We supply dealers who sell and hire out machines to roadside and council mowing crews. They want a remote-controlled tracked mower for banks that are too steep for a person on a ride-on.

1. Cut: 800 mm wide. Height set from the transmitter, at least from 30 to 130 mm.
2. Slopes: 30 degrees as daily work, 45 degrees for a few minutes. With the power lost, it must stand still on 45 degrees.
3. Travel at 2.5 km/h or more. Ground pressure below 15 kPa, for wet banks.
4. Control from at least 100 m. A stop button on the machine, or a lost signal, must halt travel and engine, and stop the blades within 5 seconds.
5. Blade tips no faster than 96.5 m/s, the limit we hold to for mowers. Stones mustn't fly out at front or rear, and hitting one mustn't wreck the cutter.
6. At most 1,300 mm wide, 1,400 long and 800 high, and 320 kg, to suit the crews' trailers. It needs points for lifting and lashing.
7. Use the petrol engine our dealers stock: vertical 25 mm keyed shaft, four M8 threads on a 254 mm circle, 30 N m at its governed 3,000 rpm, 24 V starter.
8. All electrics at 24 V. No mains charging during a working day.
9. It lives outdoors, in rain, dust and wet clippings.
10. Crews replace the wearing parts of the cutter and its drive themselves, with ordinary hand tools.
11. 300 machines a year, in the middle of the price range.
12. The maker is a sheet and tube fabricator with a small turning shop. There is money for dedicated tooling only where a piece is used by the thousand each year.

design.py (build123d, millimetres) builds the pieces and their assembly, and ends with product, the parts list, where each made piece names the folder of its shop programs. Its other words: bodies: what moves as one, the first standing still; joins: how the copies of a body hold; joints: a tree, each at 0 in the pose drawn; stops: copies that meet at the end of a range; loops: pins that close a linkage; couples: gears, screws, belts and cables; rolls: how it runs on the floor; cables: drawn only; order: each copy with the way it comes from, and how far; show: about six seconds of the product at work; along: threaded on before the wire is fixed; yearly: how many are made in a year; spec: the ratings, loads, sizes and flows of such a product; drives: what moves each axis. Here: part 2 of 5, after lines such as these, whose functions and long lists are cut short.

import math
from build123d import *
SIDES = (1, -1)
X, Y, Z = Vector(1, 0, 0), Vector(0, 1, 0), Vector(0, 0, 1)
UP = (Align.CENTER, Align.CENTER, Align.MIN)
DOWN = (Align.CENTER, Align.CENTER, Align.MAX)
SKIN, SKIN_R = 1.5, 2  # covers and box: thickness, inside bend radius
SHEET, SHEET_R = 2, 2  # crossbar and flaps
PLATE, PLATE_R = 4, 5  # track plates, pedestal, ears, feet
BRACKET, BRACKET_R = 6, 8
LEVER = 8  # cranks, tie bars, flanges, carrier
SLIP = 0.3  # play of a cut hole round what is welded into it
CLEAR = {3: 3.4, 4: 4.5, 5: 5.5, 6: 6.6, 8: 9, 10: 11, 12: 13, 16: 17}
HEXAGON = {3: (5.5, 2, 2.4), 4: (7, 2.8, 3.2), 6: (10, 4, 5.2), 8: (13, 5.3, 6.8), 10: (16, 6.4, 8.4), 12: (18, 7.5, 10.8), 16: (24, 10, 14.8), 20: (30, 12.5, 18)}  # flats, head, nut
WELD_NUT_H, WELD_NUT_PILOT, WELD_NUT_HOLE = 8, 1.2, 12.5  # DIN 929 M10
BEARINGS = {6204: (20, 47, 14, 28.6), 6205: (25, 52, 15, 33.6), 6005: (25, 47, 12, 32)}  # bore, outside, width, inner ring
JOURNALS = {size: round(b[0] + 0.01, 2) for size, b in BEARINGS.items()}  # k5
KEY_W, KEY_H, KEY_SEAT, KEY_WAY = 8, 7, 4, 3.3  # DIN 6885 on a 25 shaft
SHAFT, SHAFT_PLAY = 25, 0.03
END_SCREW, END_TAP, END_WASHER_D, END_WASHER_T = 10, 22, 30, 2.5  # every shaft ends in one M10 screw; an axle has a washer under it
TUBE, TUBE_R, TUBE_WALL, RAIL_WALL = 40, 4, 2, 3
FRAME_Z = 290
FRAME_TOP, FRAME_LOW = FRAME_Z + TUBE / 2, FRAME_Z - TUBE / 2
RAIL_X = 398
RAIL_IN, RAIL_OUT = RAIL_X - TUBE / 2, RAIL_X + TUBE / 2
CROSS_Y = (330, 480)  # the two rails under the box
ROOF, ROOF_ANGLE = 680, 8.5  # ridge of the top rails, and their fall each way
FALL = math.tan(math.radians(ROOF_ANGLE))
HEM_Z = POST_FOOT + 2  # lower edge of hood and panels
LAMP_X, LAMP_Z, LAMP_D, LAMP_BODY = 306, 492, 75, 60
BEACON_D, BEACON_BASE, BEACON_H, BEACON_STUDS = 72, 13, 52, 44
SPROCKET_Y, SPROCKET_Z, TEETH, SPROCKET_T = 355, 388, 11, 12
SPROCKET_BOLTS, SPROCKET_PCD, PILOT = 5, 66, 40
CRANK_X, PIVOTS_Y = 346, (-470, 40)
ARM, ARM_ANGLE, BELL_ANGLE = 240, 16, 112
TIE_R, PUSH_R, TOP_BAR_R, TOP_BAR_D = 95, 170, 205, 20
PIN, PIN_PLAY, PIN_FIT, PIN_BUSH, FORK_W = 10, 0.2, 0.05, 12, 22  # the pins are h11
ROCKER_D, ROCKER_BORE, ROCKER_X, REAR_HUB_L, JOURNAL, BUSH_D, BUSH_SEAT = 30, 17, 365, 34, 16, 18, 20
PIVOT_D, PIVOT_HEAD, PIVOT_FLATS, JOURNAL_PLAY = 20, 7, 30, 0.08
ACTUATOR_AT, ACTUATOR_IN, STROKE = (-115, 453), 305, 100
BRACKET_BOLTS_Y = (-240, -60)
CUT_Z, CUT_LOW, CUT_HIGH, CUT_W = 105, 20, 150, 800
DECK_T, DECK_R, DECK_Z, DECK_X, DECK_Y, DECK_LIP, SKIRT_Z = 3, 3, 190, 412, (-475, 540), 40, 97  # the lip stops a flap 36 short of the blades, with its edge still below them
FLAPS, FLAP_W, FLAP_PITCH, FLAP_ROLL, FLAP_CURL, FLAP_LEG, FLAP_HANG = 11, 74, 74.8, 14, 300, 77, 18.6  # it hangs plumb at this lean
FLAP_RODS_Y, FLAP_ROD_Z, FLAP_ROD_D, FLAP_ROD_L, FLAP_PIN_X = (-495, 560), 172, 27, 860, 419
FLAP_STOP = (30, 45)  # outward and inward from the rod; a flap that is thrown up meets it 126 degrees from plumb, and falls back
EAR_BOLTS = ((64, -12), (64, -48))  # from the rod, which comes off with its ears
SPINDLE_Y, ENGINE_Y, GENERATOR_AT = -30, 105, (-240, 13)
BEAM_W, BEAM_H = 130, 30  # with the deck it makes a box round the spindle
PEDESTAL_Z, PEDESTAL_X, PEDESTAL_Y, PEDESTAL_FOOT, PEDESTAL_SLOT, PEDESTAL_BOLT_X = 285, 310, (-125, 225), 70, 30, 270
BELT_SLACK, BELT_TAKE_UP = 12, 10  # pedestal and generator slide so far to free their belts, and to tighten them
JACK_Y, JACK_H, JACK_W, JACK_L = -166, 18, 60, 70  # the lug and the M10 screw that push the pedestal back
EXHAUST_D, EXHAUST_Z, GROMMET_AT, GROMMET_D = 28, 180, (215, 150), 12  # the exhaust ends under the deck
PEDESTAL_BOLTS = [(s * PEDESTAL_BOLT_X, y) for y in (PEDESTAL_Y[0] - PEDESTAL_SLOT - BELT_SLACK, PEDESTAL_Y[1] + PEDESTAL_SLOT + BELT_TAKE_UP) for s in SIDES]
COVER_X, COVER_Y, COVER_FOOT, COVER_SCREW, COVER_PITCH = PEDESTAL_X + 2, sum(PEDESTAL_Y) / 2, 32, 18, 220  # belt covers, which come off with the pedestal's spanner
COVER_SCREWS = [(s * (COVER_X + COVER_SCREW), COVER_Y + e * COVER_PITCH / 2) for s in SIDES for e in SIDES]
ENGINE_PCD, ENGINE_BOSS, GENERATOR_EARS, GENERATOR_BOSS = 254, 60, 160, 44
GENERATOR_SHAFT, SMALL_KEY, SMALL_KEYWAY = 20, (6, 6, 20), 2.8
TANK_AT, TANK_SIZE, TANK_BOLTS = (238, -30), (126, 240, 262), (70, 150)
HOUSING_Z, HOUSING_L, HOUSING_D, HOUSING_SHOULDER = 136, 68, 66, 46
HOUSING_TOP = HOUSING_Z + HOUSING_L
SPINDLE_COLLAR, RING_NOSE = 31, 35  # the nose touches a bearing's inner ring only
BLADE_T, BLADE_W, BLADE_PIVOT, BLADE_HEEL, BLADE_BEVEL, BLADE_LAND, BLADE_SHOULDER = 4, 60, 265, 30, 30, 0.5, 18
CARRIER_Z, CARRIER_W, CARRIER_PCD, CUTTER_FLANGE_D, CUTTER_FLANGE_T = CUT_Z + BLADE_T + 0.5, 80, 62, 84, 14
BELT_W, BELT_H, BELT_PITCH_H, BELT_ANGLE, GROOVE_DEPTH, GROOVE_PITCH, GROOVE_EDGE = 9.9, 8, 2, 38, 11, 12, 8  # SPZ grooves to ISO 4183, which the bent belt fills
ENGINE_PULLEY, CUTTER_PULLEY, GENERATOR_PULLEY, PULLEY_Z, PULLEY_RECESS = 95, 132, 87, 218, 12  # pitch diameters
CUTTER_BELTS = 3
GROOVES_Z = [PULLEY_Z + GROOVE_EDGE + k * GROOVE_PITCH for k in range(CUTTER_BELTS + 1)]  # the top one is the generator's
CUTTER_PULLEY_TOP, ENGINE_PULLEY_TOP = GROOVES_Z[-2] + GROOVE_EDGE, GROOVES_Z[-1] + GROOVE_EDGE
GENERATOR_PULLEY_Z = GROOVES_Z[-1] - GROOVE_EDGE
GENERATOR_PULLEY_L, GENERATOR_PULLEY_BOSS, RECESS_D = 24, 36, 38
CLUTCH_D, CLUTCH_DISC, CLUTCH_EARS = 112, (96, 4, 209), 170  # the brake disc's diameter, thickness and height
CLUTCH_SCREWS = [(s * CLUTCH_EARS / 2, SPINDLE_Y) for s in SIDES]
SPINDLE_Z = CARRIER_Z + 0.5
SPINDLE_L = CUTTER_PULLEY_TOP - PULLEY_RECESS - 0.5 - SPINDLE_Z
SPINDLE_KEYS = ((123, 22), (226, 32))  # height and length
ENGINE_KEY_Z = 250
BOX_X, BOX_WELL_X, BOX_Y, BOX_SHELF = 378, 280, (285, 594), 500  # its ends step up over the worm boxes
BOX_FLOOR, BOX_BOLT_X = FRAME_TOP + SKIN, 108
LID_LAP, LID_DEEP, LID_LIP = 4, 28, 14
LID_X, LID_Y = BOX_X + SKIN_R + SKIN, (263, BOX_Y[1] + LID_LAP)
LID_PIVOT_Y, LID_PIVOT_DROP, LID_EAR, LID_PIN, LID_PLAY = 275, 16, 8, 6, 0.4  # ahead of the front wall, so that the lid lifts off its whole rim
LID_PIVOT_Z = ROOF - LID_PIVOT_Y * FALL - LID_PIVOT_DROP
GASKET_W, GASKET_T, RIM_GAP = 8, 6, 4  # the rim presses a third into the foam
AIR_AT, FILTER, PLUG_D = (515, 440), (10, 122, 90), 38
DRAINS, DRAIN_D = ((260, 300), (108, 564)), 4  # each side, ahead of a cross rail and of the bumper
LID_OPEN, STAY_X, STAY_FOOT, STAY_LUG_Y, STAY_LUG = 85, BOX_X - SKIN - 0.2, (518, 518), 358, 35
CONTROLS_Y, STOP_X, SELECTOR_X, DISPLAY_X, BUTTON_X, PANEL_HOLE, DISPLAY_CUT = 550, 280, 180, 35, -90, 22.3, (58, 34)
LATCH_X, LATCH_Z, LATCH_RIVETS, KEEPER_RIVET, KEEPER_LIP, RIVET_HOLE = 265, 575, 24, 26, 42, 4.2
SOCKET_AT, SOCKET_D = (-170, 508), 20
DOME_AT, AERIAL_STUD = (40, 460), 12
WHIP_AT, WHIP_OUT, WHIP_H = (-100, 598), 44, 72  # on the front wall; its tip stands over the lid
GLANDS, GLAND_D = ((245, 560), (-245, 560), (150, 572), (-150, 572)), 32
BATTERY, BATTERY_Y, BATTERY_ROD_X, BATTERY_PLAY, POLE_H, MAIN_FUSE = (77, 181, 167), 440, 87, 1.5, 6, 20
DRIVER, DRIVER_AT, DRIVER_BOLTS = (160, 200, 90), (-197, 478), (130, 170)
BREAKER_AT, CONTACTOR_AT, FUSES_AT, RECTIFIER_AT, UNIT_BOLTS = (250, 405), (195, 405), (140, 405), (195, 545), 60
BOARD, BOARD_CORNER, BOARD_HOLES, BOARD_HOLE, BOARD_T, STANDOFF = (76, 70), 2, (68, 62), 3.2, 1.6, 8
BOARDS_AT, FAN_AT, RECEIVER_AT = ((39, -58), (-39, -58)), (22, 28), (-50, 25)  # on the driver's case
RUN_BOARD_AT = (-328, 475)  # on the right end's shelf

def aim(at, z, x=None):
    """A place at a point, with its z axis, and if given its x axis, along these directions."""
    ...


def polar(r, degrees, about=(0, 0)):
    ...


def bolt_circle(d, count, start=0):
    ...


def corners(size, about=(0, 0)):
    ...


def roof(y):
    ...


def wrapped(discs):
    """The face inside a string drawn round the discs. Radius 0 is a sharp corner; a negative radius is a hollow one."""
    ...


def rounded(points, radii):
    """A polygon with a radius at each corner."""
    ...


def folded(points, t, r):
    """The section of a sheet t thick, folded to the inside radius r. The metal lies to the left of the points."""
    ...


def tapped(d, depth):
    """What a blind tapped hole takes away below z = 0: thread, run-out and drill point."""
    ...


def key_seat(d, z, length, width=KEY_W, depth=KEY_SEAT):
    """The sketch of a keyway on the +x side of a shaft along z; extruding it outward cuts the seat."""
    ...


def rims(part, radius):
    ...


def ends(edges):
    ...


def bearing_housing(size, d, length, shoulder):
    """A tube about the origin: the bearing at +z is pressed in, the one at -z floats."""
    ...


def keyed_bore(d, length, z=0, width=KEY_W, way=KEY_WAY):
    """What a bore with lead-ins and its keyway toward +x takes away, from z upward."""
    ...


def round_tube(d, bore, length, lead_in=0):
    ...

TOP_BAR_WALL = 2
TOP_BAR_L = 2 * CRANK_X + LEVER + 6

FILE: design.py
def make_top_bar():
    return round_tube(TOP_BAR_D, TOP_BAR_D - 2 * TOP_BAR_WALL, TOP_BAR_L)


def make_crank_hub():
    return round_tube(ROCKER_D, BUSH_D, REAR_HUB_L, 0.5)


PIVOT_SHANK = RAIL_OUT - ROCKER_X - 1.2
CLIP_AT, CLIP_GROOVE, CLIP_SLOT = RAIL_OUT - ROCKER_X + REAR_HUB_L + 1.2, 15.2, 1.1  # DIN 471
PIVOT_L = CLIP_AT + 4


def make_pivot_pin():
    """The head seats on the rail at z = 0; the shank's end is threaded M20 x 1.5, and the crank turns on the journal beyond it."""
    with BuildPart() as pin:
        Cylinder((JOURNAL - JOURNAL_PLAY) / 2, PIVOT_L, align=DOWN)
        Cylinder(PIVOT_D / 2, PIVOT_SHANK, align=DOWN)
        chamfer(rims(pin, (JOURNAL - JOURNAL_PLAY) / 2).sort_by(Axis.Z)[:1] + rims(pin, PIVOT_D / 2).sort_by(Axis.Z)[:1], 1)
        with Locations((0, 0, -CLIP_AT)):
            Cylinder(JOURNAL, CLIP_SLOT, align=DOWN, mode=Mode.SUBTRACT)
            Cylinder(CLIP_GROOVE / 2, CLIP_SLOT, align=DOWN)
        add(hexagon(PIVOT_FLATS, PIVOT_HEAD))
    return pin.part


def make_tie_bar():
    length = PIVOTS_Y[1] - PIVOTS_Y[0]
    with BuildPart() as bar:
        with BuildSketch(Plane.YZ):
            SlotCenterToCenter(length, 28)
            with Locations((length / 2, 0), (-length / 2, 0)):
                Circle(PIN_BUSH / 2, mode=Mode.SUBTRACT)
        extrude(amount=LEVER / 2, both=True)
    return bar.part


def actuator_bracket(side):
    """The foot lies on the rail, about whose centre line it is drawn; the upright stands in the cranks' plane."""
    inner, y0, y1 = CRANK_X - BRACKET / 2 - RAIL_X, BRACKET_BOLTS_Y[0] - 20, BRACKET_BOLTS_Y[1] + 20
    eye = (ACTUATOR_AT[0], ACTUATOR_AT[1] - FRAME_TOP)
    section = [(side * inner, eye[1] + 20), (side * inner, 0), (side * TUBE / 2, 0)]
    with BuildPart() as bracket:
        with BuildSketch(Plane.XZ):
            add(folded(section[::side], BRACKET, BRACKET_R))
        extrude(amount=-y0, both=True)
        with BuildSketch(Plane.YZ):
            add(wrapped([(y0, -1, 0), (y1, -1, 0), (y1, 50, 0), (*eye, 14), (eye[0] - 14, eye[1] - 30, 0), (y0, 30, 0)]))
            with Locations(eye):
                Circle((PIN + PIN_PLAY) / 2, mode=Mode.SUBTRACT)
        extrude(amount=100, both=True, mode=Mode.INTERSECT)
        with Locations([(0, y) for y in BRACKET_BOLTS_Y]):
            Hole(CLEAR[8] / 2)
    return bracket.part


def make_left_actuator_bracket():
    return actuator_bracket(1)


def make_right_actuator_bracket():
    return actuator_bracket(-1)


def fork(slot):
    """A forked end about the origin, its pin along y, its root toward +z."""
    with BuildPart() as end:
        with BuildSketch(Plane.XZ):
            add(wrapped([(0, 0, 11), (11, 32, 0), (-11, 32, 0)]))
            Circle((PIN + PIN_PLAY) / 2, mode=Mode.SUBTRACT)
        extrude(amount=FORK_W / 2, both=True)
        Box(30, slot, 54, mode=Mode.SUBTRACT)
    return end.part


ACTUATOR_MOTOR = (-38, 62, 58)  # off the tube, its foot, its length


def make_actuator_housing():
    """The rear pin is the origin and the rod points to +z; the motor lies at -x."""
    off, foot, can = ACTUATOR_MOTOR
    with BuildPart() as housing:
        add(fork(BRACKET + 0.6))
        with BuildSketch(Plane.XY.offset(32)):
            with Locations((off / 2, 0)):
                SlotCenterToCenter(-off, 44)
        extrude(amount=foot - 32)
        with Locations((0, 0, foot)):
            Cylinder(33 / 2, ACTUATOR_IN - 35 - foot, align=UP)
        with Locations((0, 0, ACTUATOR_IN - 35)):
            Cylinder(36 / 2, 14, align=DOWN)  # end cap with the wiper
        with Locations((off, 0, foot)):
            Cylinder(34 / 2, can, align=UP)
        with Locations((off, 0, 32)):
            Cylinder(5, 10, align=DOWN)  # gland
        with Locations((0, 0, foot)):
            Cylinder(20.3 / 2, ACTUATOR_IN, align=UP, mode=Mode.SUBTRACT)
    return housing.part


def make_actuator_rod():
    """The front pin is the origin; the rod runs back along +z."""
    with BuildPart() as rod:
        add(fork(LEVER + 0.6))
        with Locations((0, 0, 32)):
            Cylinder(20 / 2, ACTUATOR_IN - 32 - ACTUATOR_MOTOR[1], align=UP)
    return rod.part


# ---- Deck
EAR_HOLES = [(y - math.copysign(along, y), FLAP_ROD_Z + drop) for y in FLAP_RODS_Y for along, drop in EAR_BOLTS]
DECK_NUTS = PEDESTAL_BOLTS + COVER_SCREWS + CLUTCH_SCREWS
BELT_SLIDE, BELT_SHIFT = BELT_SLACK + BELT_TAKE_UP, (BELT_SLACK - BELT_TAKE_UP) / 2


def make_deck():
    bend, middle = DECK_T + DECK_R, sum(DECK_Y) / 2
    with BuildPart() as deck:  # the top lies on z = 0
        with BuildSketch(Plane.XZ.offset(-middle)):
            add(folded([(DECK_X, SKIRT_Z - DECK_Z), (DECK_X, 0), (-DECK_X, 0), (-DECK_X, SKIRT_Z - DECK_Z)], DECK_T, DECK_R))
        extrude(amount=DECK_Y[1] - middle - bend - 2, both=True)
        with BuildSketch(Plane.YZ):
            add(folded([(DECK_Y[1], -DECK_LIP), (DECK_Y[1], 0), (DECK_Y[0], 0), (DECK_Y[0], -DECK_LIP)], DECK_T, DECK_R))
        extrude(amount=DECK_X - bend, both=True)
        with Locations((0, SPINDLE_Y)):
            Hole((HOUSING_D + SLIP) / 2)
        with Locations(DECK_NUTS):
            Hole(WELD_NUT_HOLE / 2)
        with BuildSketch():  # the exhaust pipe slides with the pedestal
            with Locations((EXHAUST_AT[0], EXHAUST_AT[1] - BELT_SHIFT)):
                SlotCenterToCenter(BELT_SLIDE, EXHAUST_D + 4, rotation=90)
        extrude(amount=-DECK_T, mode=Mode.SUBTRACT)
        with Locations([aim((0, y, z - DECK_Z), X) for y, z in EAR_HOLES]):
            Hole(CLEAR[8] / 2)
    return deck.part


def make_spindle_beam():
    """A channel from skirt to skirt; its legs stand against the deck's underside at z = 0."""
    half, end, corner = BEAM_W / 2, DECK_X - DECK_T, DECK_R + 1
    with BuildPart() as beam:
        with BuildSketch(Plane.YZ):
            add(folded([(-half, 0), (-half, -BEAM_H), (half, -BEAM_H), (half, 0)], DECK_T, DECK_R))
        extrude(amount=end, both=True)
        chamfer(beam.edges().filter_by(Axis.Y).group_by(Axis.Z)[-1], corner)  # clears the deck's bends, and vents the box
        Hole((HOUSING_D + SLIP) / 2)
    return beam.part


def make_flap_stop():
    """Over the flap rod at the origin; it laps the deck toward +y."""
    outward, inward = FLAP_STOP
    with BuildPart() as strip:
        with BuildSketch():
            with Locations((0, (inward - outward) / 2)):
                RectangleRounded(2 * (DECK_X - DECK_T - DECK_R), inward + outward, 4)
        extrude(amount=SHEET)
    return strip.part


def make_jack_lug():  # about its M10 thread
    with BuildPart() as lug:
        with BuildSketch(Plane.XZ):
            add(wrapped([(-JACK_W / 2, -JACK_H, 0), (JACK_W / 2, -JACK_H, 0), (0, 0, 13)]))
            Circle(10 / 2, mode=Mode.SUBTRACT)
        extrude(amount=LEVER)
    return lug.part


DECK_PINS = [polar(ARM, -ARM_ANGLE, (y, FRAME_Z)) for y in PIVOTS_Y]


def make_deck_lug():
    high = DECK_PINS[0][1] - DECK_Z
    with BuildPart() as lug:
        with BuildSketch(Plane.YZ):
            add(wrapped([(-28, -high, 0), (28, -high, 0), (0, 0, 15)]))
            Circle(PIN / 2, mode=Mode.SUBTRACT)
        extrude(amount=BRACKET / 2, both=True)
    return lug.part


def make_flap_ear():
    """Round the flap rod at the origin; it laps the skirt toward +y."""
    with BuildPart() as ear:
        with BuildSketch(Plane.YZ):
            add(wrapped([(0, 0, 21), (42, -62, 5), (80, -62, 5), (80, 2, 5)]))
            Circle((FLAP_ROD_D + 0.6) / 2, mode=Mode.SUBTRACT)
            with Locations(*EAR_BOLTS):
                Circle(CLEAR[8] / 2, mode=Mode.SUBTRACT)
        extrude(amount=PLATE / 2, both=True)
    return ear.part


FLAP_ROD_WALL, FLAP_PIN = 2, 5


def make_flap_rod():
    with BuildPart() as rod:
        add(round_tube(FLAP_ROD_D, FLAP_ROD_D - 2 * FLAP_ROD_WALL, FLAP_ROD_L))
        with Locations([aim((0, 0, s * FLAP_PIN_X), X) for s in SIDES]):
            Hole(FLAP_PIN / 2)
    return rod.part


def make_flap():
    """Curled round the x axis; the leg hangs from the side of the curl that faces the deck."""
    inner, outer = FLAP_ROLL, FLAP_ROLL + SHEET
    with BuildPart() as flap:
        with BuildSketch(Plane.YZ):
            with BuildLine():
                Polyline((inner, 0), (inner, -FLAP_LEG), (outer, -FLAP_LEG), (outer, 0))
                CenterArc((0, 0), outer, 0, FLAP_CURL)
                Line(polar(outer, FLAP_CURL), polar(inner, FLAP_CURL))
                CenterArc((0, 0), inner, 0, FLAP_CURL)
            make_face()
        extrude(amount=FLAP_W / 2, both=True)
    return flap.part


GENERATOR_ANGLE = math.degrees(math.atan2(GENERATOR_AT[1] - ENGINE_Y, GENERATOR_AT[0]))  # seen from the crankshaft
GENERATOR_BOLTS = [polar(GENERATOR_EARS / 2, GENERATOR_ANGLE + s * 90, GENERATOR_AT) for s in SIDES]
ENGINE_BOLTS = [(x, y + ENGINE_Y) for x, y in bolt_circle(ENGINE_PCD, 4, 45)]


def make_pedestal():  # carries engine, generator and tank over the belts, which are reached through its open ends
    (front, rear), low = PEDESTAL_Y, DECK_Z - PEDESTAL_Z
    with BuildPart() as pedestal:  # the top lies on z = 0
        with BuildSketch(Plane.YZ):
            add(folded([(rear + PEDESTAL_FOOT, low + PLATE), (rear, low + PLATE), (rear, 0), (front, 0), (front, low + PLATE), (front - PEDESTAL_FOOT, low + PLATE)], PLATE, PLATE_R))
        extrude(amount=PEDESTAL_X, both=True)
        with BuildSketch():
            with Locations((0, ENGINE_Y)):
                Circle((ENGINE_BOSS + SLIP) / 2)
            with Locations(ENGINE_BOLTS):
                Circle(CLEAR[8] / 2)
            with Locations(corners(TANK_BOLTS, TANK_AT)):
                Circle(CLEAR[6] / 2)
            with Locations(EXHAUST_AT):
                Circle(EXHAUST_D / 2 + 2)
            with Locations(GROMMET_AT):
                Circle(GROMMET_D / 2)
            with Locations((0, JACK_Y + BELT_SLACK + 5)):  # the foot is notched round the jack's lug
                RectangleRounded(JACK_W + 12, PEDESTAL_FOOT, 4, align=(Align.CENTER, Align.MAX))
            with Locations([(x, y + BELT_SHIFT) for x, y in PEDESTAL_BOLTS]):
                SlotCenterToCenter(BELT_SLIDE, CLEAR[10], rotation=90)
            for points, width in (([GENERATOR_AT], GENERATOR_BOSS + 1), (GENERATOR_BOLTS, CLEAR[8])):
                with Locations([polar(-BELT_SHIFT, GENERATOR_ANGLE, p) for p in points]):
                    SlotCenterToCenter(BELT_SLIDE, width, rotation=GENERATOR_ANGLE)
        extrude(amount=low, mode=Mode.SUBTRACT)
    return pedestal.part


def make_belt_cover():  # stands on the deck and shuts one end of the pedestal
    with BuildPart() as cover:
        with BuildSketch(Plane.XZ):
            add(folded([(0, PEDESTAL_Z - DECK_Z), (0, 0), (COVER_FOOT, 0)], SKIN, SKIN_R))
        extrude(amount=PEDESTAL_Y[1] - COVER_Y + BELT_TAKE_UP, both=True)
        with Locations([(COVER_SCREW, e * COVER_PITCH / 2) for e in SIDES]):
            Hole(CLEAR[10] / 2)
    return cover.part


# ---- Cutter
def make_spindle_housing():  # welded through deck and beam
    return bearing_housing(6205, HOUSING_D, HOUSING_L, HOUSING_SHOULDER)


def make_spindle():
    bore, width = JOURNALS[6205], BEARINGS[6205][2]
    with BuildPart() as spindle:
        Cylinder((SHAFT - SHAFT_PLAY) / 2, SPINDLE_L, align=UP)
        chamfer(spindle.edges().filter_by(GeomType.CIRCLE), 1)
        with Locations((0, 0, HOUSING_Z + HOUSING_L / 2 - SPINDLE_Z)):
            Cylinder(bore / 2, HOUSING_L)
            Cylinder(SPINDLE_COLLAR / 2, HOUSING_L - 2 * width)
        for z, length in SPINDLE_KEYS:
            extrude(key_seat(SHAFT, z - SPINDLE_Z, length), amount=KEY_H, mode=Mode.SUBTRACT)
        with Locations(aim(Z * SPINDLE_L, Z), aim((0, 0, 0), -Z)):
            add(tapped(END_SCREW, END_TAP), mode=Mode.SUBTRACT)
    return spindle.part


def make_cutter_hub():
    with BuildPart() as hub:
        Cylinder(PILOT / 2, LEVER, align=UP)
        with Locations((0, 0, LEVER)):
            Cylinder(CUTTER_FLANGE_D / 2, CUTTER_FLANGE_T, align=UP)
        chamfer(rims(hub, PILOT / 2).sort_by(Axis.Z)[:1] + rims(hub, CUTTER_FLANGE_D / 2), 0.5)
        Cylinder(RING_NOSE / 2, HOUSING_Z - CARRIER_Z, align=UP)
        add(keyed_bore(SHAFT, HOUSING_Z - CARRIER_Z), mode=Mode.SUBTRACT)
        with Locations(bolt_circle(CARRIER_PCD, 4, 45)):
            Hole(10 / 2)
    return hub.part


def make_carrier():
    with BuildPart() as carrier:
        with BuildSketch():
            add(wrapped([(BLADE_PIVOT, 0, BLADE_W / 2), (0, 0, CARRIER_W / 2 + 6), (-BLADE_PIVOT, 0, BLADE_W / 2), (0, 0, CARRIER_W / 2 + 6)]))
            Circle((PILOT + 0.2) / 2, mode=Mode.SUBTRACT)
            with Locations(bolt_circle(CARRIER_PCD, 4, 45)):
                Circle(CLEAR[10] / 2, mode=Mode.SUBTRACT)
            with Locations((BLADE_PIVOT, 0), (-BLADE_PIVOT, 0)):
                Circle(12.2 / 2, mode=Mode.SUBTRACT)
        extrude(amount=LEVER)
    return carrier.part


BLADE_TIP = CUT_W / 2 - BLADE_PIVOT - 1


def make_blade_blank():
    with BuildPart() as blade:
        with BuildSketch():
            add(rounded([(-BLADE_HEEL, -BLADE_W / 2), (BLADE_TIP, -BLADE_W / 2), (BLADE_TIP, BLADE_W / 2), (-BLADE_HEEL, BLADE_W / 2)], [20, 0, 0, 20]))
            Circle((BLADE_SHOULDER + 0.4) / 2, mode=Mode.SUBTRACT)
        extrude(amount=BLADE_T)
    return blade.part


def make_blade():
    run = (BLADE_T - BLADE_LAND) / math.tan(math.radians(BLADE_BEVEL))
    with BuildPart() as blade:
        add(make_blade_blank())
        with BuildSketch(Plane.YZ.shift_origin(Z * BLADE_T / 2)):  # the trailing edge is bevelled from below: turned over, it leads with its bevel up
            with PolarLocations(0, 2):
                Polygon((-BLADE_W / 2, BLADE_LAND - BLADE_T / 2), (run - BLADE_W / 2, BLADE_T / 2), (-BLADE_W / 2, BLADE_T / 2), align=None)
        extrude(amount=BLADE_TIP, both=True, mode=Mode.SUBTRACT)
    return blade.part


BLADE_BOLT_FLATS, BLADE_BOLT_HEAD, BLADE_BOLT_L = 30, 5, 30


def make_blade_bolt():
    """The blade lies on the head at z = 0 and swings on the shoulder; the end is threaded M12."""
    with BuildPart() as bolt:
        Cylinder(12 / 2, BLADE_BOLT_L, align=UP)
        chamfer(rims(bolt, 12 / 2).sort_by(Axis.Z)[-1], 1.2)
        Cylinder(BLADE_SHOULDER / 2, CARRIER_Z - CUT_Z, align=UP)
        with Locations(aim((0, 0, 0), -Z, X)):
            add(hexagon(BLADE_BOLT_FLATS, BLADE_BOLT_HEAD))
    return bolt.part


def belt_section(pitch_d, depth):
    """The V of belt or groove, as (radius, height) about its middle plane."""
    top, narrow = pitch_d / 2 + BELT_PITCH_H, BELT_W / 2 - depth * math.tan(math.radians(BELT_ANGLE / 2))
    return [(top - depth, -narrow), (top, -BELT_W / 2), (top, BELT_W / 2), (top - depth, narrow)]


def pulley_rim(pitch_d, grooves):
    with BuildPart() as pulley:
        with BuildSketch(Plane.XZ):
            Rectangle(pitch_d / 2 + BELT_PITCH_H, 2 * GROOVE_EDGE + (grooves - 1) * GROOVE_PITCH, align=(Align.MIN, Align.MIN))
            with Locations([(0, GROOVE_EDGE + k * GROOVE_PITCH) for k in range(grooves)]):
                Polygon(*belt_section(pitch_d, GROOVE_DEPTH), align=None, mode=Mode.SUBTRACT)
        revolve(axis=Axis.Z)
        chamfer(ends(rims(pulley, pitch_d / 2 + BELT_PITCH_H)), 0.5)
    return pulley.part


def make_engine_pulley():
    with BuildPart() as pulley:
        add(pulley_rim(ENGINE_PULLEY, len(GROOVES_Z)))
        Cylinder(RECESS_D / 2, PULLEY_RECESS, align=UP, mode=Mode.SUBTRACT)  # sinks the end screw
        add(keyed_bore(SHAFT, ENGINE_PULLEY_TOP - PULLEY_Z - PULLEY_RECESS, PULLEY_RECESS), mode=Mode.SUBTRACT)
    return pulley.part


def make_clutch_field():
    """Coil and spring brake; it stands on the deck at z = 0, over the spindle's housing."""
    d, thick, z = CLUTCH_DISC
    with BuildPart() as field:
        with BuildSketch():
            add(wrapped([(CLUTCH_EARS / 2, 0, 14), (0, 0, CLUTCH_D / 2 + 1), (-CLUTCH_EARS / 2, 0, 14), (0, 0, CLUTCH_D / 2 + 1)]))
        extrude(amount=PLATE)
        Cylinder(CLUTCH_D / 2, PULLEY_Z - 1 - DECK_Z, align=UP)
        with Locations([(x, 0) for x, _ in CLUTCH_SCREWS]):
            Hole(CLEAR[10] / 2)
        with Locations(aim((0, 0, 0), -Z)):
            CounterBoreHole((RING_NOSE + 1) / 2, HOUSING_D / 2 + 6, HOUSING_TOP + 1 - DECK_Z)
        with Locations((0, 0, z + thick / 2 - DECK_Z)):
            Cylinder(d / 2 + 1, thick + 0.4, mode=Mode.SUBTRACT)
    return field.part


def make_clutch_rotor():  # the pulley runs on its own bearing round the keyed hub; they are drawn coupled, as one
    (d, thick, z), nose, high = CLUTCH_DISC, PULLEY_Z - HOUSING_TOP, CUTTER_PULLEY_TOP - PULLEY_Z
    with BuildPart() as rotor:
        add(pulley_rim(CUTTER_PULLEY, CUTTER_BELTS))
        Cylinder(RING_NOSE / 2, nose, align=DOWN)
        with Locations((0, 0, z - PULLEY_Z)):
            Cylinder(d / 2, thick, align=UP)
        with Locations((0, 0, high)):
            Cylinder(RECESS_D / 2, PULLEY_RECESS, align=DOWN, mode=Mode.SUBTRACT)
        add(keyed_bore(SHAFT, nose + high - PULLEY_RECESS, -nose), mode=Mode.SUBTRACT)
    return rotor.part


def make_generator_pulley():
    with BuildPart() as pulley:
        add(pulley_rim(GENERATOR_PULLEY, 1))
        Cylinder(GENERATOR_PULLEY_BOSS / 2, GENERATOR_PULLEY_L, align=UP)
        add(keyed_bore(GENERATOR_SHAFT, GENERATOR_PULLEY_L, 0, SMALL_KEY[0], SMALL_KEYWAY), mode=Mode.SUBTRACT)
    return pulley.part


def v_belt(d1, d2, distance):
    """Round a pulley at the origin and one on +x."""
    discs = [(0, 0, d1 / 2), (distance, 0, d2 / 2)]
    with BuildPart() as belt:
        with BuildSketch(Plane(origin=(0, 0, 0), x_dir=-X, z_dir=Y)):
            Polygon(*belt_section(d1, BELT_H), align=None)
        sweep(path=wrapped(discs).outer_wire())
    return belt.part


def make_cutter_belt():
    return v_belt(ENGINE_PULLEY, CUTTER_PULLEY, ENGINE_Y - SPINDLE_Y)


def make_generator_belt():
    return v_belt(ENGINE_PULLEY, GENERATOR_PULLEY, math.dist((0, ENGINE_Y), GENERATOR_AT))


# ---- Engine, about its crankshaft, with the mounting face on z = 0 and the cylinder toward -y
BLOCK_H, SHROUD_R, SHROUD_H, SCREEN_R, BARREL_Z = 185, 155, 80, 100, 120
DIPSTICK_AT, DIPSTICK_H, SILENCER_AT, CARBURETTOR_AT, STARTER_AT = (-190, 55), 280, (-85, -272, BARREL_Z), (92, -262, BARREL_Z), (128, 62)
SILENCER_R, SILENCER_L, TAIL_PIPE = 48, 150, 110
EXHAUST_AT = (SILENCER_AT[0] - TAIL_PIPE, SILENCER_AT[1] + ENGINE_Y)


def make_crankcase():
    with BuildPart() as case:
        Cylinder(112, 60, align=UP)  # sump
        with PolarLocations(ENGINE_PCD / 2 - 12, 4, start_angle=45):
            Box(56, 30, 28, align=UP)
        with BuildSketch(Plane.XY.offset(60)):
            RectangleRounded(236, 230, 70)
        extrude(amount=BLOCK_H - 60)
        with Locations(aim((0, -100, BARREL_Z), -Y, X)):
            Cylinder(52, 150, align=UP)
            with Locations([(0, 0, 24 + 12 * k) for k in range(10)]):  # fins
                Box(132, 124, 4)
            with Locations((0, 0, 142)):
                Box(130, 124, 50, align=UP)  # head
            with Locations((0, 0, 192)):
                Box(100, 96, 26, align=UP)  # rocker cover
        with Locations(CARBURETTOR_AT):
            Box(56, 44, 50)
            Cylinder(20, 55, align=DOWN)  # float bowl
        with Locations((*STARTER_AT, 45)):
            Cylinder(31, BLOCK_H - 45, align=UP)  # starter
        with Locations(aim((-100, -25, 45), -X)):
            Cylinder(34, 62, align=UP)  # oil filter
        with Locations(aim((-90, DIPSTICK_AT[1], 42), -X)):
            Cylinder(10, -90 - DIPSTICK_AT[0], align=UP)
        with Locations((*DIPSTICK_AT, 28)):
            Cylinder(13, DIPSTICK_H - 28, align=UP)  # oil filler
        Cylinder(ENGINE_BOSS / 2, 8, align=DOWN)
        Hole(30.1 / 2)
        with Locations([aim((*p, 0), -Z) for p in bolt_circle(ENGINE_PCD, 4, 45)]):
            Hole(8 / 2, depth=22)
    return case.part


def make_shroud():
    with BuildPart() as shroud:
        with BuildSketch(Plane.XY.offset(BLOCK_H)):
            add(wrapped([(0, 0, SHROUD_R), (-55, -255, 45), (85, -255, 45)]))
        extrude(amount=SHROUD_H)
        fillet(shroud.edges().group_by(Axis.Z)[-1], 34)
        with BuildSketch(Plane.XY.offset(BLOCK_H + SHROUD_H - 20)):  # air cleaner lid
            with Locations((20, -215)):
                RectangleRounded(150, 110, 30)
        extrude(amount=30, taper=12)
        with Locations((0, 0, BLOCK_H + 3)):
            Cylinder(136, SHROUD_H - 14, align=UP, mode=Mode.SUBTRACT)  # the fan's volute
        Hole((SCREEN_R - 12))
    return shroud.part


def make_fan_screen():
    with BuildPart() as screen:
        with BuildSketch(Plane.XZ):  # a shallow dome inside a raised ring
            add(rounded([(0, 22), (SCREEN_R - 14, 16), (SCREEN_R - 12, 0), (SCREEN_R + 8, 0), (SCREEN_R + 1, 28), (SCREEN_R - 11, 28), (SCREEN_R - 14, 19), (0, 25)], [0, 0, 0, 0, 4, 3, 0, 0]))
        revolve(axis=Axis.Z)
        with BuildSketch():  # four rings of slots between thin ribs
            for r in range(SCREEN_R - 17, 40, -14):
                Circle(r)
                Circle(r - 11, mode=Mode.SUBTRACT)
            with PolarLocations(SCREEN_R / 2, 16):
                Rectangle(SCREEN_R, 3, mode=Mode.SUBTRACT)
        extrude(amount=30, mode=Mode.SUBTRACT)
    return screen.part


def make_silencer():
    drop = PEDESTAL_Z + BARREL_Z - EXHAUST_Z
    with BuildPart() as silencer:
        with Locations(aim(SILENCER_AT, -X)):
            Cylinder(SILENCER_R, SILENCER_L, align=UP)
        fillet(silencer.edges().filter_by(GeomType.CIRCLE), 12)
        with Locations(aim(SILENCER_AT, X)):
            Cylinder(16, -65 - SILENCER_AT[0], align=UP)  # header pipe
        with BuildSketch(Plane(origin=SILENCER_AT, x_dir=Y, z_dir=-X)):  # heat shield over its back and top
            Circle(SILENCER_R + 8)
            Circle(SILENCER_R + 7, mode=Mode.SUBTRACT)
            with Locations(polar(-10, -40)):
                Rectangle(SILENCER_L, SILENCER_L, rotation=-40, align=(Align.MIN, Align.CENTER), mode=Mode.INTERSECT)
        extrude(amount=SILENCER_L)
        with Locations([aim(Vector(SILENCER_AT) - X * SILENCER_L * f, (0, 1, 1)) for f in (0.2, 0.8)]):
            Cylinder(5, SILENCER_R + 7.5, align=UP)
        with Locations(aim(Vector(SILENCER_AT) - X * TAIL_PIPE, -Z)):  # down pipe, with the spark arrester's mesh inside
            Cylinder(EXHAUST_D / 2, drop, align=UP)
            Cylinder(EXHAUST_D / 2 - 1.5, drop, align=UP, mode=Mode.SUBTRACT)
    return silencer.part


def knurled_cap(d, high):
    with BuildPart() as cap:
        Cylinder(d / 2, high, align=UP)
        fillet(cap.edges().group_by(Axis.Z)[-1], 4)
        with PolarLocations(d / 2 + 1, 10):
            Cylinder(3, high, align=UP, mode=Mode.SUBTRACT)
    return cap.part


def make_oil_cap():
    return knurled_cap(46, 22)


def make_fuel_cap():
    return knurled_cap(60, 18)


CRANKSHAFT_END, GENERATOR_END = PULLEY_Z + PULLEY_RECESS + 0.5 - PEDESTAL_Z, GENERATOR_PULLEY_Z + 0.5 - PEDESTAL_Z


def make_crankshaft():
    end, shoulder = CRANKSHAFT_END, ENGINE_PULLEY_TOP - PEDESTAL_Z
    with BuildPart() as crank:
        with Locations((0, 0, end)):
            Cylinder((SHAFT - SHAFT_PLAY) / 2, -end, align=UP)
        with Locations((0, 0, shoulder)):
            Cylinder(30 / 2, BLOCK_H + 10 - shoulder, align=UP)
        with Locations((0, 0, -8.1)):
            Cylinder(40 / 2, 3, align=DOWN)  # thrust collar
        with Locations((0, 0, BLOCK_H + 0.1)):
            Cylinder(25, 10, align=UP)
        with Locations((0, 0, BLOCK_H + 8)):
            Cylinder(125, 26, align=UP)  # flywheel
        with BuildSketch(Plane.XY.offset(BLOCK_H + 34)):  # fan
            with PolarLocations(95, 16):
                Rectangle(56, 3, rotation=25)
        extrude(amount=28)
        extrude(key_seat(SHAFT, ENGINE_KEY_Z - PEDESTAL_Z, 32), amount=KEY_H, mode=Mode.SUBTRACT)
        with Locations(aim((0, 0, end), -Z)):
            Hole(END_SCREW / 2, depth=END_TAP)
    return crank.part


GENERATOR_D, GENERATOR_H = 130, 112


def make_generator_stator():
    with BuildPart() as stator:
        with BuildSketch():
            add(wrapped([(0, GENERATOR_EARS / 2, 13), (0, 0, GENERATOR_D / 2), (0, -GENERATOR_EARS / 2, 13), (0, 0, GENERATOR_D / 2)]))
            with Locations((0, GENERATOR_EARS / 2), (0, -GENERATOR_EARS / 2)):
                Circle(CLEAR[8] / 2, mode=Mode.SUBTRACT)
        extrude(amount=10)
        Cylinder(GENERATOR_D / 2 - 1, GENERATOR_H, align=UP)
        fillet(stator.edges().group_by(Axis.Z)[-1], 8)
        with BuildSketch(Plane.XY.offset(18)):
            with PolarLocations(GENERATOR_D / 2 - 1, 24):
                Rectangle(12, 8)
        extrude(amount=GENERATOR_H - 34, mode=Mode.SUBTRACT)
        Cylinder(GENERATOR_BOSS / 2, 6, align=DOWN)
        with Locations((0, 0, 19.9)):
            Cylinder(71 / 2, 60.2, align=UP, mode=Mode.SUBTRACT)
        with Locations((0, 0, -6)):
            Cylinder(25.1 / 2, 106.5, align=UP, mode=Mode.SUBTRACT)
    return stator.part


GENERATOR_KEY_Z = GENERATOR_PULLEY_Z + GENERATOR_PULLEY_L / 2 + 0.5


def make_generator_rotor():
    end, shoulder = GENERATOR_END, GENERATOR_PULLEY_Z + GENERATOR_PULLEY_L - PEDESTAL_Z
    with BuildPart() as rotor:
        with Locations((0, 0, end)):
            Cylinder((GENERATOR_SHAFT - SHAFT_PLAY) / 2, -end, align=UP)
        with Locations((0, 0, shoulder)):
            Cylinder(25 / 2, 100 - shoulder, align=UP)
        with Locations((0, 0, 20)):
            Cylinder(70 / 2, 60, align=UP)
        extrude(key_seat(GENERATOR_SHAFT, GENERATOR_KEY_Z - PEDESTAL_Z, SMALL_KEY[2], SMALL_KEY[0], 3.5), amount=6, mode=Mode.SUBTRACT)
        with Locations(aim((0, 0, end), -Z)):
            Hole(END_SCREW / 2, depth=END_TAP)
    return rotor.part


TANK_NECK, TANK_OUTLET, TAP_L = (-15, -60), (-20, -TANK_SIZE[1] / 2 - 15, 30), 24


def make_fuel_tank():
    with BuildPart() as tank:
        Box(*TANK_SIZE, align=UP)
        fillet(tank.edges(), 18)
        add(offset(tank.part, amount=-3, mode=Mode.PRIVATE), mode=Mode.SUBTRACT)
        with Locations([(*p, 0) for p in corners(TANK_BOLTS)]):  # moulded-in nuts
            Cylinder(9, 18, align=UP)
            Cylinder(6 / 2, 14, align=UP, mode=Mode.SUBTRACT)
        with Locations((*TANK_NECK, TANK_SIZE[2] - 3)):
            Cylinder(24, 11, align=UP)
            Cylinder(20, 11, align=UP, mode=Mode.SUBTRACT)
        with BuildLine() as pick_up:  # from the outlet to the middle of the floor; its weighted end follows the fuel on a slope
            FilletPolyline(TANK_OUTLET, Vector(TANK_OUTLET) + Y * 50, (0, 0, 10), radius=40)
        for d, mode in ((10, Mode.ADD), (4, Mode.SUBTRACT)):
            with BuildSketch(Plane(origin=TANK_OUTLET, z_dir=Y)):
                Circle(d / 2)
            sweep(path=pick_up.line, mode=mode)
    return tank.part


def make_fuel_tap():  # on the tank's outlet at z = 0, open
    with BuildPart() as tap:
        Cylinder(16 / 2, TAP_L, align=UP)
        with Locations(aim(Z * TAP_L / 2, Y, Z)):
            Cylinder(5, 14, align=UP)
            with Locations((6, 0, 14)):
                Box(26, 5, 6, align=UP)
        Hole(4 / 2)
    return tap.part


# ---- Electrical box
def under_lid(y):
    return roof(y) - SKIN / math.cos(math.radians(ROOF_ANGLE))


def box_rim(y):
    return under_lid(y) - RIM_GAP

EAR_FOOT = round(LID_PIVOT_Z) - 12
LID_RIVETS, WALL_RIVETS = ([(s * LATCH_X + e * LATCH_RIVETS / 2, z) for s in SIDES for e in SIDES] for z in (LATCH_Z, LATCH_Z - KEEPER_RIVET))
BOX_BOLTS = [(s * BOX_BOLT_X, y) for y in CROSS_Y for s in SIDES]
UNIT_SCREWS = [*corners(DRIVER_BOLTS, DRIVER_AT), *((x, y + e * UNIT_BOLTS / 2) for x, y in (BREAKER_AT, CONTACTOR_AT, FUSES_AT) for e in SIDES), *((RECTIFIER_AT[0] + e * UNIT_BOLTS / 2, RECTIFIER_AT[1]) for e in SIDES)]


def make_box_shell():
    """Floor and rear wall."""
    front, rear = BOX_Y
    with BuildPart() as shell:
        with BuildSketch(Plane.YZ):
            add(folded([(front + SKIN, FRAME_TOP), (rear, FRAME_TOP), (rear, HEM_Z + 10)], SKIN, SKIN_R))
        extrude(amount=BOX_WELL_X - SKIN, both=True)
        with BuildSketch(Plane.XZ.offset(-rear)):
            add(rounded([(-BOX_X, HEM_Z), (BOX_X, HEM_Z), (BOX_X, box_rim(rear)), (-BOX_X, box_rim(rear))], [2, 2, 0, 0]))
            with Locations(WALL_RIVETS):
                Circle(RIVET_HOLE / 2, mode=Mode.SUBTRACT)
            with Locations(SOCKET_AT):
                Circle((SOCKET_D + 0.2) / 2, mode=Mode.SUBTRACT)
            with Locations(DOME_AT):
                Circle((AERIAL_STUD + 0.2) / 2, mode=Mode.SUBTRACT)
        extrude(amount=SKIN)
        with BuildSketch(Plane.XY.offset(FRAME_TOP)):
            for points, thread in ((BOX_BOLTS, 8), (UNIT_SCREWS, 5), ([(s * BATTERY_ROD_X, BATTERY_Y) for s in SIDES], 6)):
                with Locations(points):
                    Circle(CLEAR[thread] / 2)
            with Locations([(s * x, y) for s in SIDES for x, y in DRAINS]):
                Circle(DRAIN_D / 2)
        extrude(amount=SKIN, mode=Mode.SUBTRACT)
    return shell.part


def make_box_front():
    half = [(BOX_WELL_X, FRAME_TOP), (BOX_WELL_X, BOX_SHELF), (BOX_X, BOX_SHELF), (BOX_X, EAR_FOOT - SLIP), (BOX_X - SKIN, EAR_FOOT - SLIP), (BOX_X - SKIN, box_rim(BOX_Y[0] + SKIN))]
    with BuildPart() as wall:
        with BuildSketch(Plane.XZ):
            Polygon(*half, *((-x, z) for x, z in half[::-1]), align=None)
            with Locations(GLANDS):
                Circle((GLAND_D + 0.4) / 2, mode=Mode.SUBTRACT)
            with Locations(WHIP_AT):
                Circle((AERIAL_STUD + 0.2) / 2, mode=Mode.SUBTRACT)
        extrude(amount=-SKIN)
    return wall.part


def box_end(side):
    front, rear = BOX_Y[0] + SKIN, BOX_Y[1] - SKIN
    section = [(side * x, z) for x, z in ((BOX_WELL_X, FRAME_TOP), (BOX_WELL_X, BOX_SHELF), (BOX_X, BOX_SHELF), (BOX_X, ROOF))]
    with BuildPart() as end:
        with BuildSketch(Plane.XZ):
            add(folded(section[::side], SKIN, SKIN_R))
        extrude(amount=-rear)
        with BuildSketch(Plane.YZ):
            nose = LID_PIVOT_Y - LID_EAR  # the ear for the lid's pin passes the front wall
            add(rounded([(front, FRAME_TOP), (rear, FRAME_TOP), (rear, box_rim(rear)), (nose, box_rim(nose)), (nose, EAR_FOOT), (front, EAR_FOOT)], [0, 0, 0, LID_EAR + 3, LID_EAR, 0]))
            with Locations([(LID_PIVOT_Y, LID_PIVOT_Z)] + [STAY_FOOT] * (side > 0)):
                Circle((LID_PIN + LID_PLAY) / 2, mode=Mode.SUBTRACT)
            with Locations((SPROCKET_Y, SPROCKET_Z)):  # behind a plug: the drive shaft's inner screw and plate come out through it
                Circle(PLUG_D / 2, mode=Mode.SUBTRACT)
            with Locations(AIR_AT):  # air for the driver's fan, through a filter
                with GridLocations(16, 0, 7, 1):
                    SlotOverall(70, 6, rotation=90, mode=Mode.SUBTRACT)
        extrude(amount=BOX_X + 1, both=True, mode=Mode.INTERSECT)
        if side < 0:
            with Locations(corners(BOARD_HOLES, RUN_BOARD_AT)):
                Hole(CLEAR[3] / 2, depth=ROOF)
    return end.part


def make_left_box_end():
    return box_end(1)


def make_right_box_end():
    return box_end(-1)


def on_roof(x, y):
    """On the sloping plane of the rear rails and the lid."""
    return aim((x, y, roof(y)), (0, FALL, 1), X)


def make_lid():
    front, rear = LID_Y
    top = Plane(on_roof(0, front))
    length = (rear - front) / math.cos(math.radians(ROOF_ANGLE))
    with BuildPart() as lid:
        with BuildSketch(Plane(origin=top.origin + top.y_dir * 6, x_dir=X, z_dir=-top.y_dir)):
            add(folded([(LID_X, -LID_DEEP), (LID_X, 0), (-LID_X, 0), (-LID_X, -LID_DEEP)], SKIN, SKIN_R))
        extrude(amount=12 - length)
        with BuildSketch(Plane.YZ):
            add(folded([(rear, roof(rear) - LID_DEEP), (rear, roof(rear)), (front, roof(front)), (front, roof(front) - LID_LIP)], SKIN, SKIN_R))
        extrude(amount=LID_X - SKIN - SKIN_R, both=True)
        with BuildSketch(Plane.YZ):
            with Locations((LID_PIVOT_Y, LID_PIVOT_Z)):
                Circle((LID_PIN + LID_PLAY) / 2)
        extrude(amount=LID_X, both=True, mode=Mode.SUBTRACT)
        with BuildSketch(Plane.XZ.offset(-rear)):
            with Locations(LID_RIVETS):
                Circle(RIVET_HOLE / 2)
        extrude(amount=SKIN, mode=Mode.SUBTRACT)
        with BuildSketch(Plane(on_roof(0, CONTROLS_Y))):
            with Locations([(x, 0) for x in (STOP_X, SELECTOR_X, BUTTON_X)]):
                Circle(PANEL_HOLE / 2)
            with Locations((DISPLAY_X, 0)):
                Rectangle(*DISPLAY_CUT)
        extrude(amount=-SKIN, mode=Mode.SUBTRACT)
    return lid.part


def make_lid_gasket():
    """Under the lid at z = 0, about the middle of the box's rim."""
    wide, long = 2 * BOX_X + 3, (BOX_Y[1] - BOX_Y[0] + 4) / math.cos(math.radians(ROOF_ANGLE))
    with BuildPart() as gasket:
        with BuildSketch():
            Rectangle(wide, long)
            Rectangle(wide - 2 * GASKET_W, long - 2 * GASKET_W, mode=Mode.SUBTRACT)
        extrude(amount=-GASKET_T)
    return gasket.part


def make_air_filter():
    with BuildPart() as mat:
        Box(*FILTER)
    return mat.part


def make_stay_lug():  # under the lid, about its eye
    with BuildPart() as lug:
        with BuildSketch(Plane.YZ):
            add(wrapped([(0, 0, 10), (30, STAY_LUG - SKIN, 0), (-30, STAY_LUG - SKIN, 0)]))
            Circle((LID_PIN + LID_PLAY) / 2, mode=Mode.SUBTRACT)
        extrude(amount=PLATE / 2, both=True)
    return lug.part


# Telescopic lid stay: its back on z = 0, its foot's eye at the origin, its slide toward +x
STAY_L, STAY_W, STAY_H, STAY_SLIDE, STAY_RIVET = 162, 18, 8, (12, 3, 4), 150  # the slide's width, thickness and height over the back
STAY_EYE = tuple((on_roof(0, STAY_LUG_Y) * Pos(0, 0, -STAY_LUG)).position)[1:]
STAY_SHUT = math.dist(STAY_FOOT, STAY_EYE)
STAY_ARM = Vector(STAY_EYE) - (LID_PIVOT_Y, LID_PIVOT_Z)
STAY_OPEN = (STAY_ARM.rotate(Axis.Z, LID_OPEN) + (LID_PIVOT_Y, LID_PIVOT_Z) - STAY_FOOT).length


def make_stay_body():
    wide, thick, high = STAY_SLIDE
    with BuildPart() as body:
        with BuildSketch():
            add(wrapped([(0, 0, STAY_W / 2), (STAY_L, -STAY_W / 2, 0), (STAY_L, STAY_W / 2, 0)]))
            Circle((LID_PIN + PIN_PLAY) / 2, mode=Mode.SUBTRACT)
            add(wrapped([(28, 0, 2.6), (STAY_OPEN - STAY_RIVET, 0, 2.6)]), mode=Mode.SUBTRACT)
        extrude(amount=STAY_H)
        with Locations((0, 0, STAY_H)):
            Box(28, STAY_W, 2, align=DOWN, mode=Mode.SUBTRACT)
        with Locations((STAY_L, 0, high + thick / 2)):
            Box(2 * (STAY_L - 16), wide + 0.2, thick + 0.2, mode=Mode.SUBTRACT)
    return body.part


def make_stay_slide():
    """About its own eye."""
    wide, thick, high = STAY_SLIDE
    with BuildPart() as slide:
        with BuildSketch(Plane.XY.offset(high)):
            add(wrapped([(0, 0, wide / 2), (-STAY_L, wide / 2, 0), (-STAY_L, -wide / 2, 0)]))
            Circle((LID_PIN + PIN_PLAY) / 2, mode=Mode.SUBTRACT)
        extrude(amount=thick)
        with Locations((-STAY_RIVET, 0, high)):
            Cylinder(2.5, high - 0.5, align=DOWN)  # runs in the body's slot and ends the travel
    return slide.part


def make_battery_bar():
    with BuildPart() as bar:
        with BuildSketch():
            RectangleRounded(2 * BATTERY_ROD_X + 24, 40, 6)
            with Locations((BATTERY_ROD_X, 0), (-BATTERY_ROD_X, 0)):
                Circle(CLEAR[6] / 2, mode=Mode.SUBTRACT)
        extrude(amount=PLATE)
    return bar.part


def make_battery_frame():  # keeps the batteries from sliding
    wide, long = 2 * (BATTERY[0] + BATTERY_PLAY), BATTERY[1] + 2 * BATTERY_PLAY
    with BuildPart() as frame:
        with BuildSketch():
            RectangleRounded(2 * BATTERY_ROD_X + 20, BATTERY[1] + 24, 6)
            RectangleRounded(wide, long, 3, mode=Mode.SUBTRACT)
            with Locations((BATTERY_ROD_X, 0), (-BATTERY_ROD_X, 0)):
                Circle(CLEAR[6] / 2, mode=Mode.SUBTRACT)
        extrude(amount=PLATE)
    return frame.part


def make_relay_board():
    with BuildPart() as board:
        with BuildSketch():
            RectangleRounded(*BOARD, BOARD_CORNER)
            with Locations(corners(BOARD_HOLES)):
                Circle(BOARD_HOLE / 2, mode=Mode.SUBTRACT)
        extrude(amount=BOARD_T)
    return board.part


# ---- Bought electrics
BATTERY_POLES = [(s * 24, 12 - BATTERY[1] / 2) for s in SIDES]


def make_battery():
    with BuildPart() as battery:
        Box(*BATTERY, align=UP)
        fillet(battery.edges().filter_by(Axis.Z), 4)
        with Locations([(*p, BATTERY[2]) for p in BATTERY_POLES]):
            Cylinder(7, POLE_H, align=UP)
        with Locations([(*p, BATTERY[2] + POLE_H) for p in BATTERY_POLES]):
            Hole(5 / 2, depth=10)
    return battery.part


def make_main_fuse():
    """It is screwed onto the plus pole at z = 0."""
    with BuildPart() as fuse:
        Box(MAIN_FUSE, MAIN_FUSE, MAIN_FUSE, align=UP)
        fillet(fuse.edges().filter_by(Axis.Z), 3)
        add(shank(5, 7))
    return fuse.part


BOARD_POSTS = [p for at in BOARDS_AT for p in corners(BOARD_HOLES, at)]
DRIVER_SOCKETS = [(x, -DRIVER[1] / 2 - 6, 50) for x in (60, 36, 12, -12, -36, -60)]  # left motor and sensors, plus, minus, right sensors and motor
BRAKE_SOCKETS = [(s * 48, -DRIVER[1] / 2 - 6, 20) for s in SIDES]


def make_driver():
    with BuildPart() as driver:
        Box(*DRIVER, align=UP)
        fillet(driver.edges().filter_by(Axis.Z), 8)
        fillet(driver.edges().group_by(Axis.Z)[-1], 2)
        with Locations((*FAN_AT, DRIVER[2])):  # fan guard
            Box(80, 80, 5, align=UP)
            with Locations((0, 0, 5)):
                for r in (36, 28, 20):
                    Cylinder(r, 4, align=DOWN, mode=Mode.SUBTRACT)
                    Cylinder(r - 6, 4, align=DOWN)
                with PolarLocations(0, 2, angular_range=180):
                    Box(76, 3, 4, align=DOWN)
        with Locations(DRIVER_SOCKETS + BRAKE_SOCKETS):  # keyed sockets
            Box(20, 6, 16, align=(Align.CENTER, Align.MIN, Align.CENTER))
            with Locations((0, 0, 9)):
                Box(6, 6, 2, align=(Align.CENTER, Align.MIN, Align.CENTER))
        with Locations([(*p, DRIVER[2]) for p in BOARD_POSTS]):
            Hole(3 / 2, depth=8)
        with Locations([aim((*p, 0), -Z) for p in corners(DRIVER_BOLTS)]):
            Hole(5 / 2, depth=12)
    return driver.part


def floor_unit(size):
    """A case that two M5 screws hold from below."""
    with BuildPart() as unit:
        Box(*size, align=UP)
        fillet(unit.edges().filter_by(Axis.Z), 2)
        with Locations([aim((0, e * UNIT_BOLTS / 2, 0), -Z) for e in SIDES]):
            Hole(5 / 2, depth=12)
    return unit.part


def make_breaker():
    with BuildPart() as breaker:
        add(floor_unit((36, 80, 50)))
        Box(36, 45, 68, align=UP)
        with Locations((0, 8, 68)):
            Box(30, 8, 10, align=UP)  # toggle
    return breaker.part


def make_contactor():
    with BuildPart() as contactor:
        add(floor_unit((46, 76, 16)))
        Cylinder(22, 66, align=UP)
        with Locations((0, 12, 66), (0, -12, 66)):
            Cylinder(4, 12, align=UP)  # main studs
    return contactor.part


def make_fuse_box():
    with BuildPart() as box:
        add(floor_unit((34, 80, 26)))
        with Locations((0, 0, 26)):
            with GridLocations(0, 12, 1, 4):
                Box(19, 5, 7, align=UP)  # blade fuses
    return box.part


def make_rectifier():
    with BuildPart() as rectifier:
        add(floor_unit((70, 100, 36)))
        with Locations((0, 0, 36)):
            with GridLocations(9, 0, 7, 1):
                Box(5, 100, 14, align=DOWN, mode=Mode.SUBTRACT)
    return rectifier.part


def make_receiver():
    with BuildPart() as receiver:
        Box(27, 47, 15, align=UP)
        fillet(receiver.edges().filter_by(Axis.Z), 3)
        with Locations((0, 19, 15)):
            Box(22, 8, 7, align=DOWN, mode=Mode.SUBTRACT)  # servo sockets
    return receiver.part


def make_dome_aerial():
    """It seats on the wall at z = 0."""
    with BuildPart() as dome:
        Cylinder(26 / 2, 20, align=UP)
        fillet(dome.edges().group_by(Axis.Z)[-1], 8)
        add(shank(AERIAL_STUD, 10))
    return dome.part


def make_whip_aerial():
    with BuildPart() as whip:
        add(hexagon(17, 4))
        add(shank(AERIAL_STUD, 10))
        Cylinder(11 / 2, WHIP_OUT + 6, align=UP)
        with Locations(aim(Z * WHIP_OUT, Y)):
            Cone(4.5, 3, WHIP_H, align=UP)
    return whip.part


def make_aerial_nut():
    return ring_nut(AERIAL_STUD, 19, 4)


def switch_body(collar):
    """The barrel of a 22 mm panel switch, whose collar seats on z = 0."""
    with BuildPart() as body:
        Cylinder(29.5 / 2, collar, align=UP)
        fillet(body.edges().group_by(Axis.Z)[-1], 1.2)
        Cylinder(22 / 2, 13, align=DOWN)
    return body.part


def make_stop_body():
    return switch_body(11)


def make_stop_head():
    with BuildPart() as head:
        with Locations((0, 0, 20)):
            Cylinder(40 / 2, 19, align=UP)
        fillet(head.edges().group_by(Axis.Z)[-1], 7)
        with Locations((0, 0, 11)):
            Cylinder(9, 10, align=UP)
    return head.part


def make_selector():
    with BuildPart() as selector:
        add(switch_body(11))
        with Locations((0, 0, 11)):
            Cylinder(11, 5, align=UP)
            Box(9, 30, 20, align=UP)
    return selector.part


BUTTON_BEZEL, BUTTON_CAP = (28, 36, 7), (18, 26, 8)


def make_button_body():
    with BuildPart() as body:
        Box(*BUTTON_BEZEL, align=UP)
        fillet(body.edges().filter_by(Axis.Z), 3)
        chamfer(body.edges().group_by(Axis.Z)[-1], 1)
        Cylinder(22 / 2, 13, align=DOWN)
    return body.part


def make_button_head():
    with BuildPart() as head:
        with Locations((0, 0, BUTTON_BEZEL[2])):
            Box(*BUTTON_CAP, align=UP)
        fillet(head.edges().filter_by(Axis.Z), 4)
        fillet(head.edges().group_by(Axis.Z)[-1], 2)
    return head.part


def ring_nut(thread, d, high):
    with BuildPart() as nut:
        Cylinder(d / 2, high, align=UP)
        with PolarLocations(d / 2, 12):
            Cylinder(1.4, high, align=UP, mode=Mode.SUBTRACT)
        Hole(thread / 2)
    return nut.part


def make_switch_nut():
    return ring_nut(22, 29, 6)


def make_contact_block():
    with BuildPart() as block:
        with Locations((0, 0, -13)):
            Box(29.5, 29.5, 6, align=DOWN)
            Box(20, 38, 34, align=DOWN)
    return block.part


def make_display():
    with BuildPart() as display:
        Box(DISPLAY_CUT[0] + 6, DISPLAY_CUT[1] + 6, 3, align=UP)
        chamfer(display.edges().group_by(Axis.Z)[-1], 1)
        Box(DISPLAY_CUT[0] - 0.4, DISPLAY_CUT[1] - 0.4, 20, align=DOWN)
        with BuildSketch(Plane.XZ):  # snap barbs
            Polygon((DISPLAY_CUT[0] / 2 - 1, -SKIN), (DISPLAY_CUT[0] / 2 - 1, -10), (DISPLAY_CUT[0] / 2 + 0.5, -SKIN), align=None)
            mirror(about=Plane.YZ)
        extrude(amount=5, both=True)
    return display.part


def make_charge_socket():
    with BuildPart() as socket:
        Cylinder(26 / 2, 3, align=UP)
        Cylinder(SOCKET_D / 2, 12, align=UP)
        Cylinder(SOCKET_D / 2, 16, align=DOWN)
        with Locations((0, 0, 12)):
            Hole(17 / 2, depth=11)
        with Locations((5.5, 0), (-5.5, 0)):
            Cylinder(2.5 / 2, 9, align=UP)
    return socket.part


def make_socket_nut():
    return ring_nut(SOCKET_D, 27, 4)


def make_lamp_body():
    """The bezel seats on z = 0; the threaded body lies behind the hood."""
    with BuildPart() as lamp:
        with BuildSketch(Plane.XZ):
            add(rounded([(0, -44), (22, -44), (LAMP_BODY / 2, -26), (LAMP_BODY / 2, 0), (LAMP_D / 2, 0), (LAMP_D / 2, 6), (28, 8), (28, 2), (26, 2), (8, -20), (0, -20)], [0, 3, 0, 0, 0, 3, 0, 0, 0, 0, 0]))
        revolve(axis=Axis.Z)
        with Locations((0, 0, -20)):
            Cylinder(5, 4, align=UP)  # the LED
    return lamp.part


def make_lamp_lens():
    with BuildPart() as lens:
        with BuildSketch(Plane.XZ):
            with BuildLine():
                Polyline((0, 13), (0, 2), (27.9, 2), (27.9, 5), (17, 5))
                RadiusArc((17, 5), (0, 13), -22.1)
            make_face()
        revolve(axis=Axis.Z)
    return lens.part


def make_lamp_nut():
    return ring_nut(LAMP_BODY, 70, 6)


def make_beacon_base():
    with BuildPart() as base:
        Cylinder(BEACON_D / 2 + 1, BEACON_BASE, align=UP)
        chamfer(base.edges().group_by(Axis.Z)[-1], 1)
        with Locations((BEACON_STUDS / 2, 0), (-BEACON_STUDS / 2, 0)):
            Cylinder(4 / 2, 12, align=DOWN)
        Cylinder(12, BEACON_BASE + 22, align=UP)  # LED tower
    return base.part


def make_beacon_lens():
    with BuildPart() as lens:
        with BuildSketch(Plane.XZ):
            r = BEACON_D / 2
            add(rounded([(0, BEACON_H), (0, BEACON_H - 2), (r - 3, BEACON_H - 3), (r - 2, BEACON_BASE), (r, BEACON_BASE), (r - 1, BEACON_H - 1)], [0, 0, 4, 0, 0, 6]))
            with Locations([(r - 0.6, BEACON_BASE + z) for z in (4, 8, 12)]):
                Circle(1.1)  # prism rings
        revolve(axis=Axis.Z)
    return lens.part


# ---- Standard parts
def head_chamfer(flats):
    """The cone on a hexagon head, as (diameter, height over its top)."""
    return [(0.96 * flats, 0), (1.2 * flats, -0.07 * flats)]


def hexagon(flats, high):
    (top, _), (rim, drop) = head_chamfer(flats)
    with BuildPart() as body:
        with BuildSketch():
            RegularPolygon(flats / 2, 6, major_radius=False)
        extrude(amount=high)
        with BuildSketch(Plane.XZ):
            Polygon((0, 0), (rim / 2, 0), (rim / 2, high + drop), (top / 2, high), (0, high), align=None)
        revolve(axis=Axis.Z, mode=Mode.INTERSECT)
    return body.part


def shank(d, length):
    with BuildPart() as body:
        Cylinder(d / 2, length, align=DOWN)
        chamfer(body.edges().group_by(Axis.Z)[0], min(0.6, d / 8))
    return body.part


def hex_bolt(d, length, allowance=0):  # ISO 4017; a screw that runs in its nut is drawn with its thread's allowance
    with BuildPart() as bolt:
        add(hexagon(*HEXAGON[d][:2]))
        add(shank(d - allowance, length))
    return bolt.part


def flange_bolt(length):  # DIN 6921 M6
    with BuildPart() as bolt:
        add(hexagon(10, 6.6))
        Cylinder(14.2 / 2, 1.1, align=UP)
        with Locations((0, 0, 1.1)):
            Cone(14.2 / 2, 4.9, 0.9, align=UP)
        add(shank(6, length))
    return bolt.part


def make_generator_bolt():  # ISO 8678 M8 x 25: its short square neck can't turn in the slot
    with BuildPart() as bolt:
        with BuildSketch(Plane.XZ):
            with BuildLine():
                Polyline((0, 4.5), (0, 0), (9, 0), (9, 1))
                RadiusArc((9, 1), (0, 4.5), -14)
            make_face()
        revolve(axis=Axis.Z)
        Box(8.4, 8.4, 3, align=DOWN)
        add(shank(8, 25))
    return bolt.part


def round_head_screw(d, length, head, high):  # ISO 7380 and ISO 7045
    with BuildPart() as screw:
        Cylinder(head / 2, high, align=UP)
        fillet(screw.edges().group_by(Axis.Z)[-1], 0.7 * high)
        with BuildSketch(Plane.XY.offset(high)):
            RegularPolygon(0.3 * d, 6, major_radius=False)
        extrude(amount=-0.6 * high, mode=Mode.SUBTRACT)
        add(shank(d, length))
    return screw.part


def nut(d, high=None, insert=False):  # ISO 4032, ISO 4035 and, with its nylon insert, ISO 10511
    flats, _, full = HEXAGON[d]
    with BuildPart() as body:
        add(hexagon(flats, high or full))
        if insert:
            with Locations((0, 0, full)):
                Cone(0.47 * flats, 0.4 * flats, max(1.8, 0.3 * d), align=UP)
        Hole(d / 2)
    return body.part


def ring(bore, d, high):
    with BuildPart() as body:
        Cylinder(d / 2, high, align=UP)
        Hole(bore / 2)
    return body.part


def inner_ring(size):
    bore, _, width, shoulder = BEARINGS[size]
    with BuildPart() as body:
        add(ring(bore, shoulder, width))
        chamfer(rims(body, bore / 2), 0.6)
    return body.part


def outer_ring(size):
    _, d, width, shoulder = BEARINGS[size]
    with BuildPart() as body:
        add(ring(shoulder + 0.1, d, width))
        chamfer(rims(body, d / 2), 0.6)
        with Locations(aim(Z * width, Z), aim((0, 0, 0), -Z)):
            Cylinder(d / 2 - 3.5, 0.3, align=DOWN, mode=Mode.SUBTRACT)  # the seals lie below the faces
    return body.part


def key(width, high, length):  # DIN 6885 A
    with BuildPart() as body:
        with BuildSketch():
            SlotOverall(length, width)
        extrude(amount=high)
    return body.part
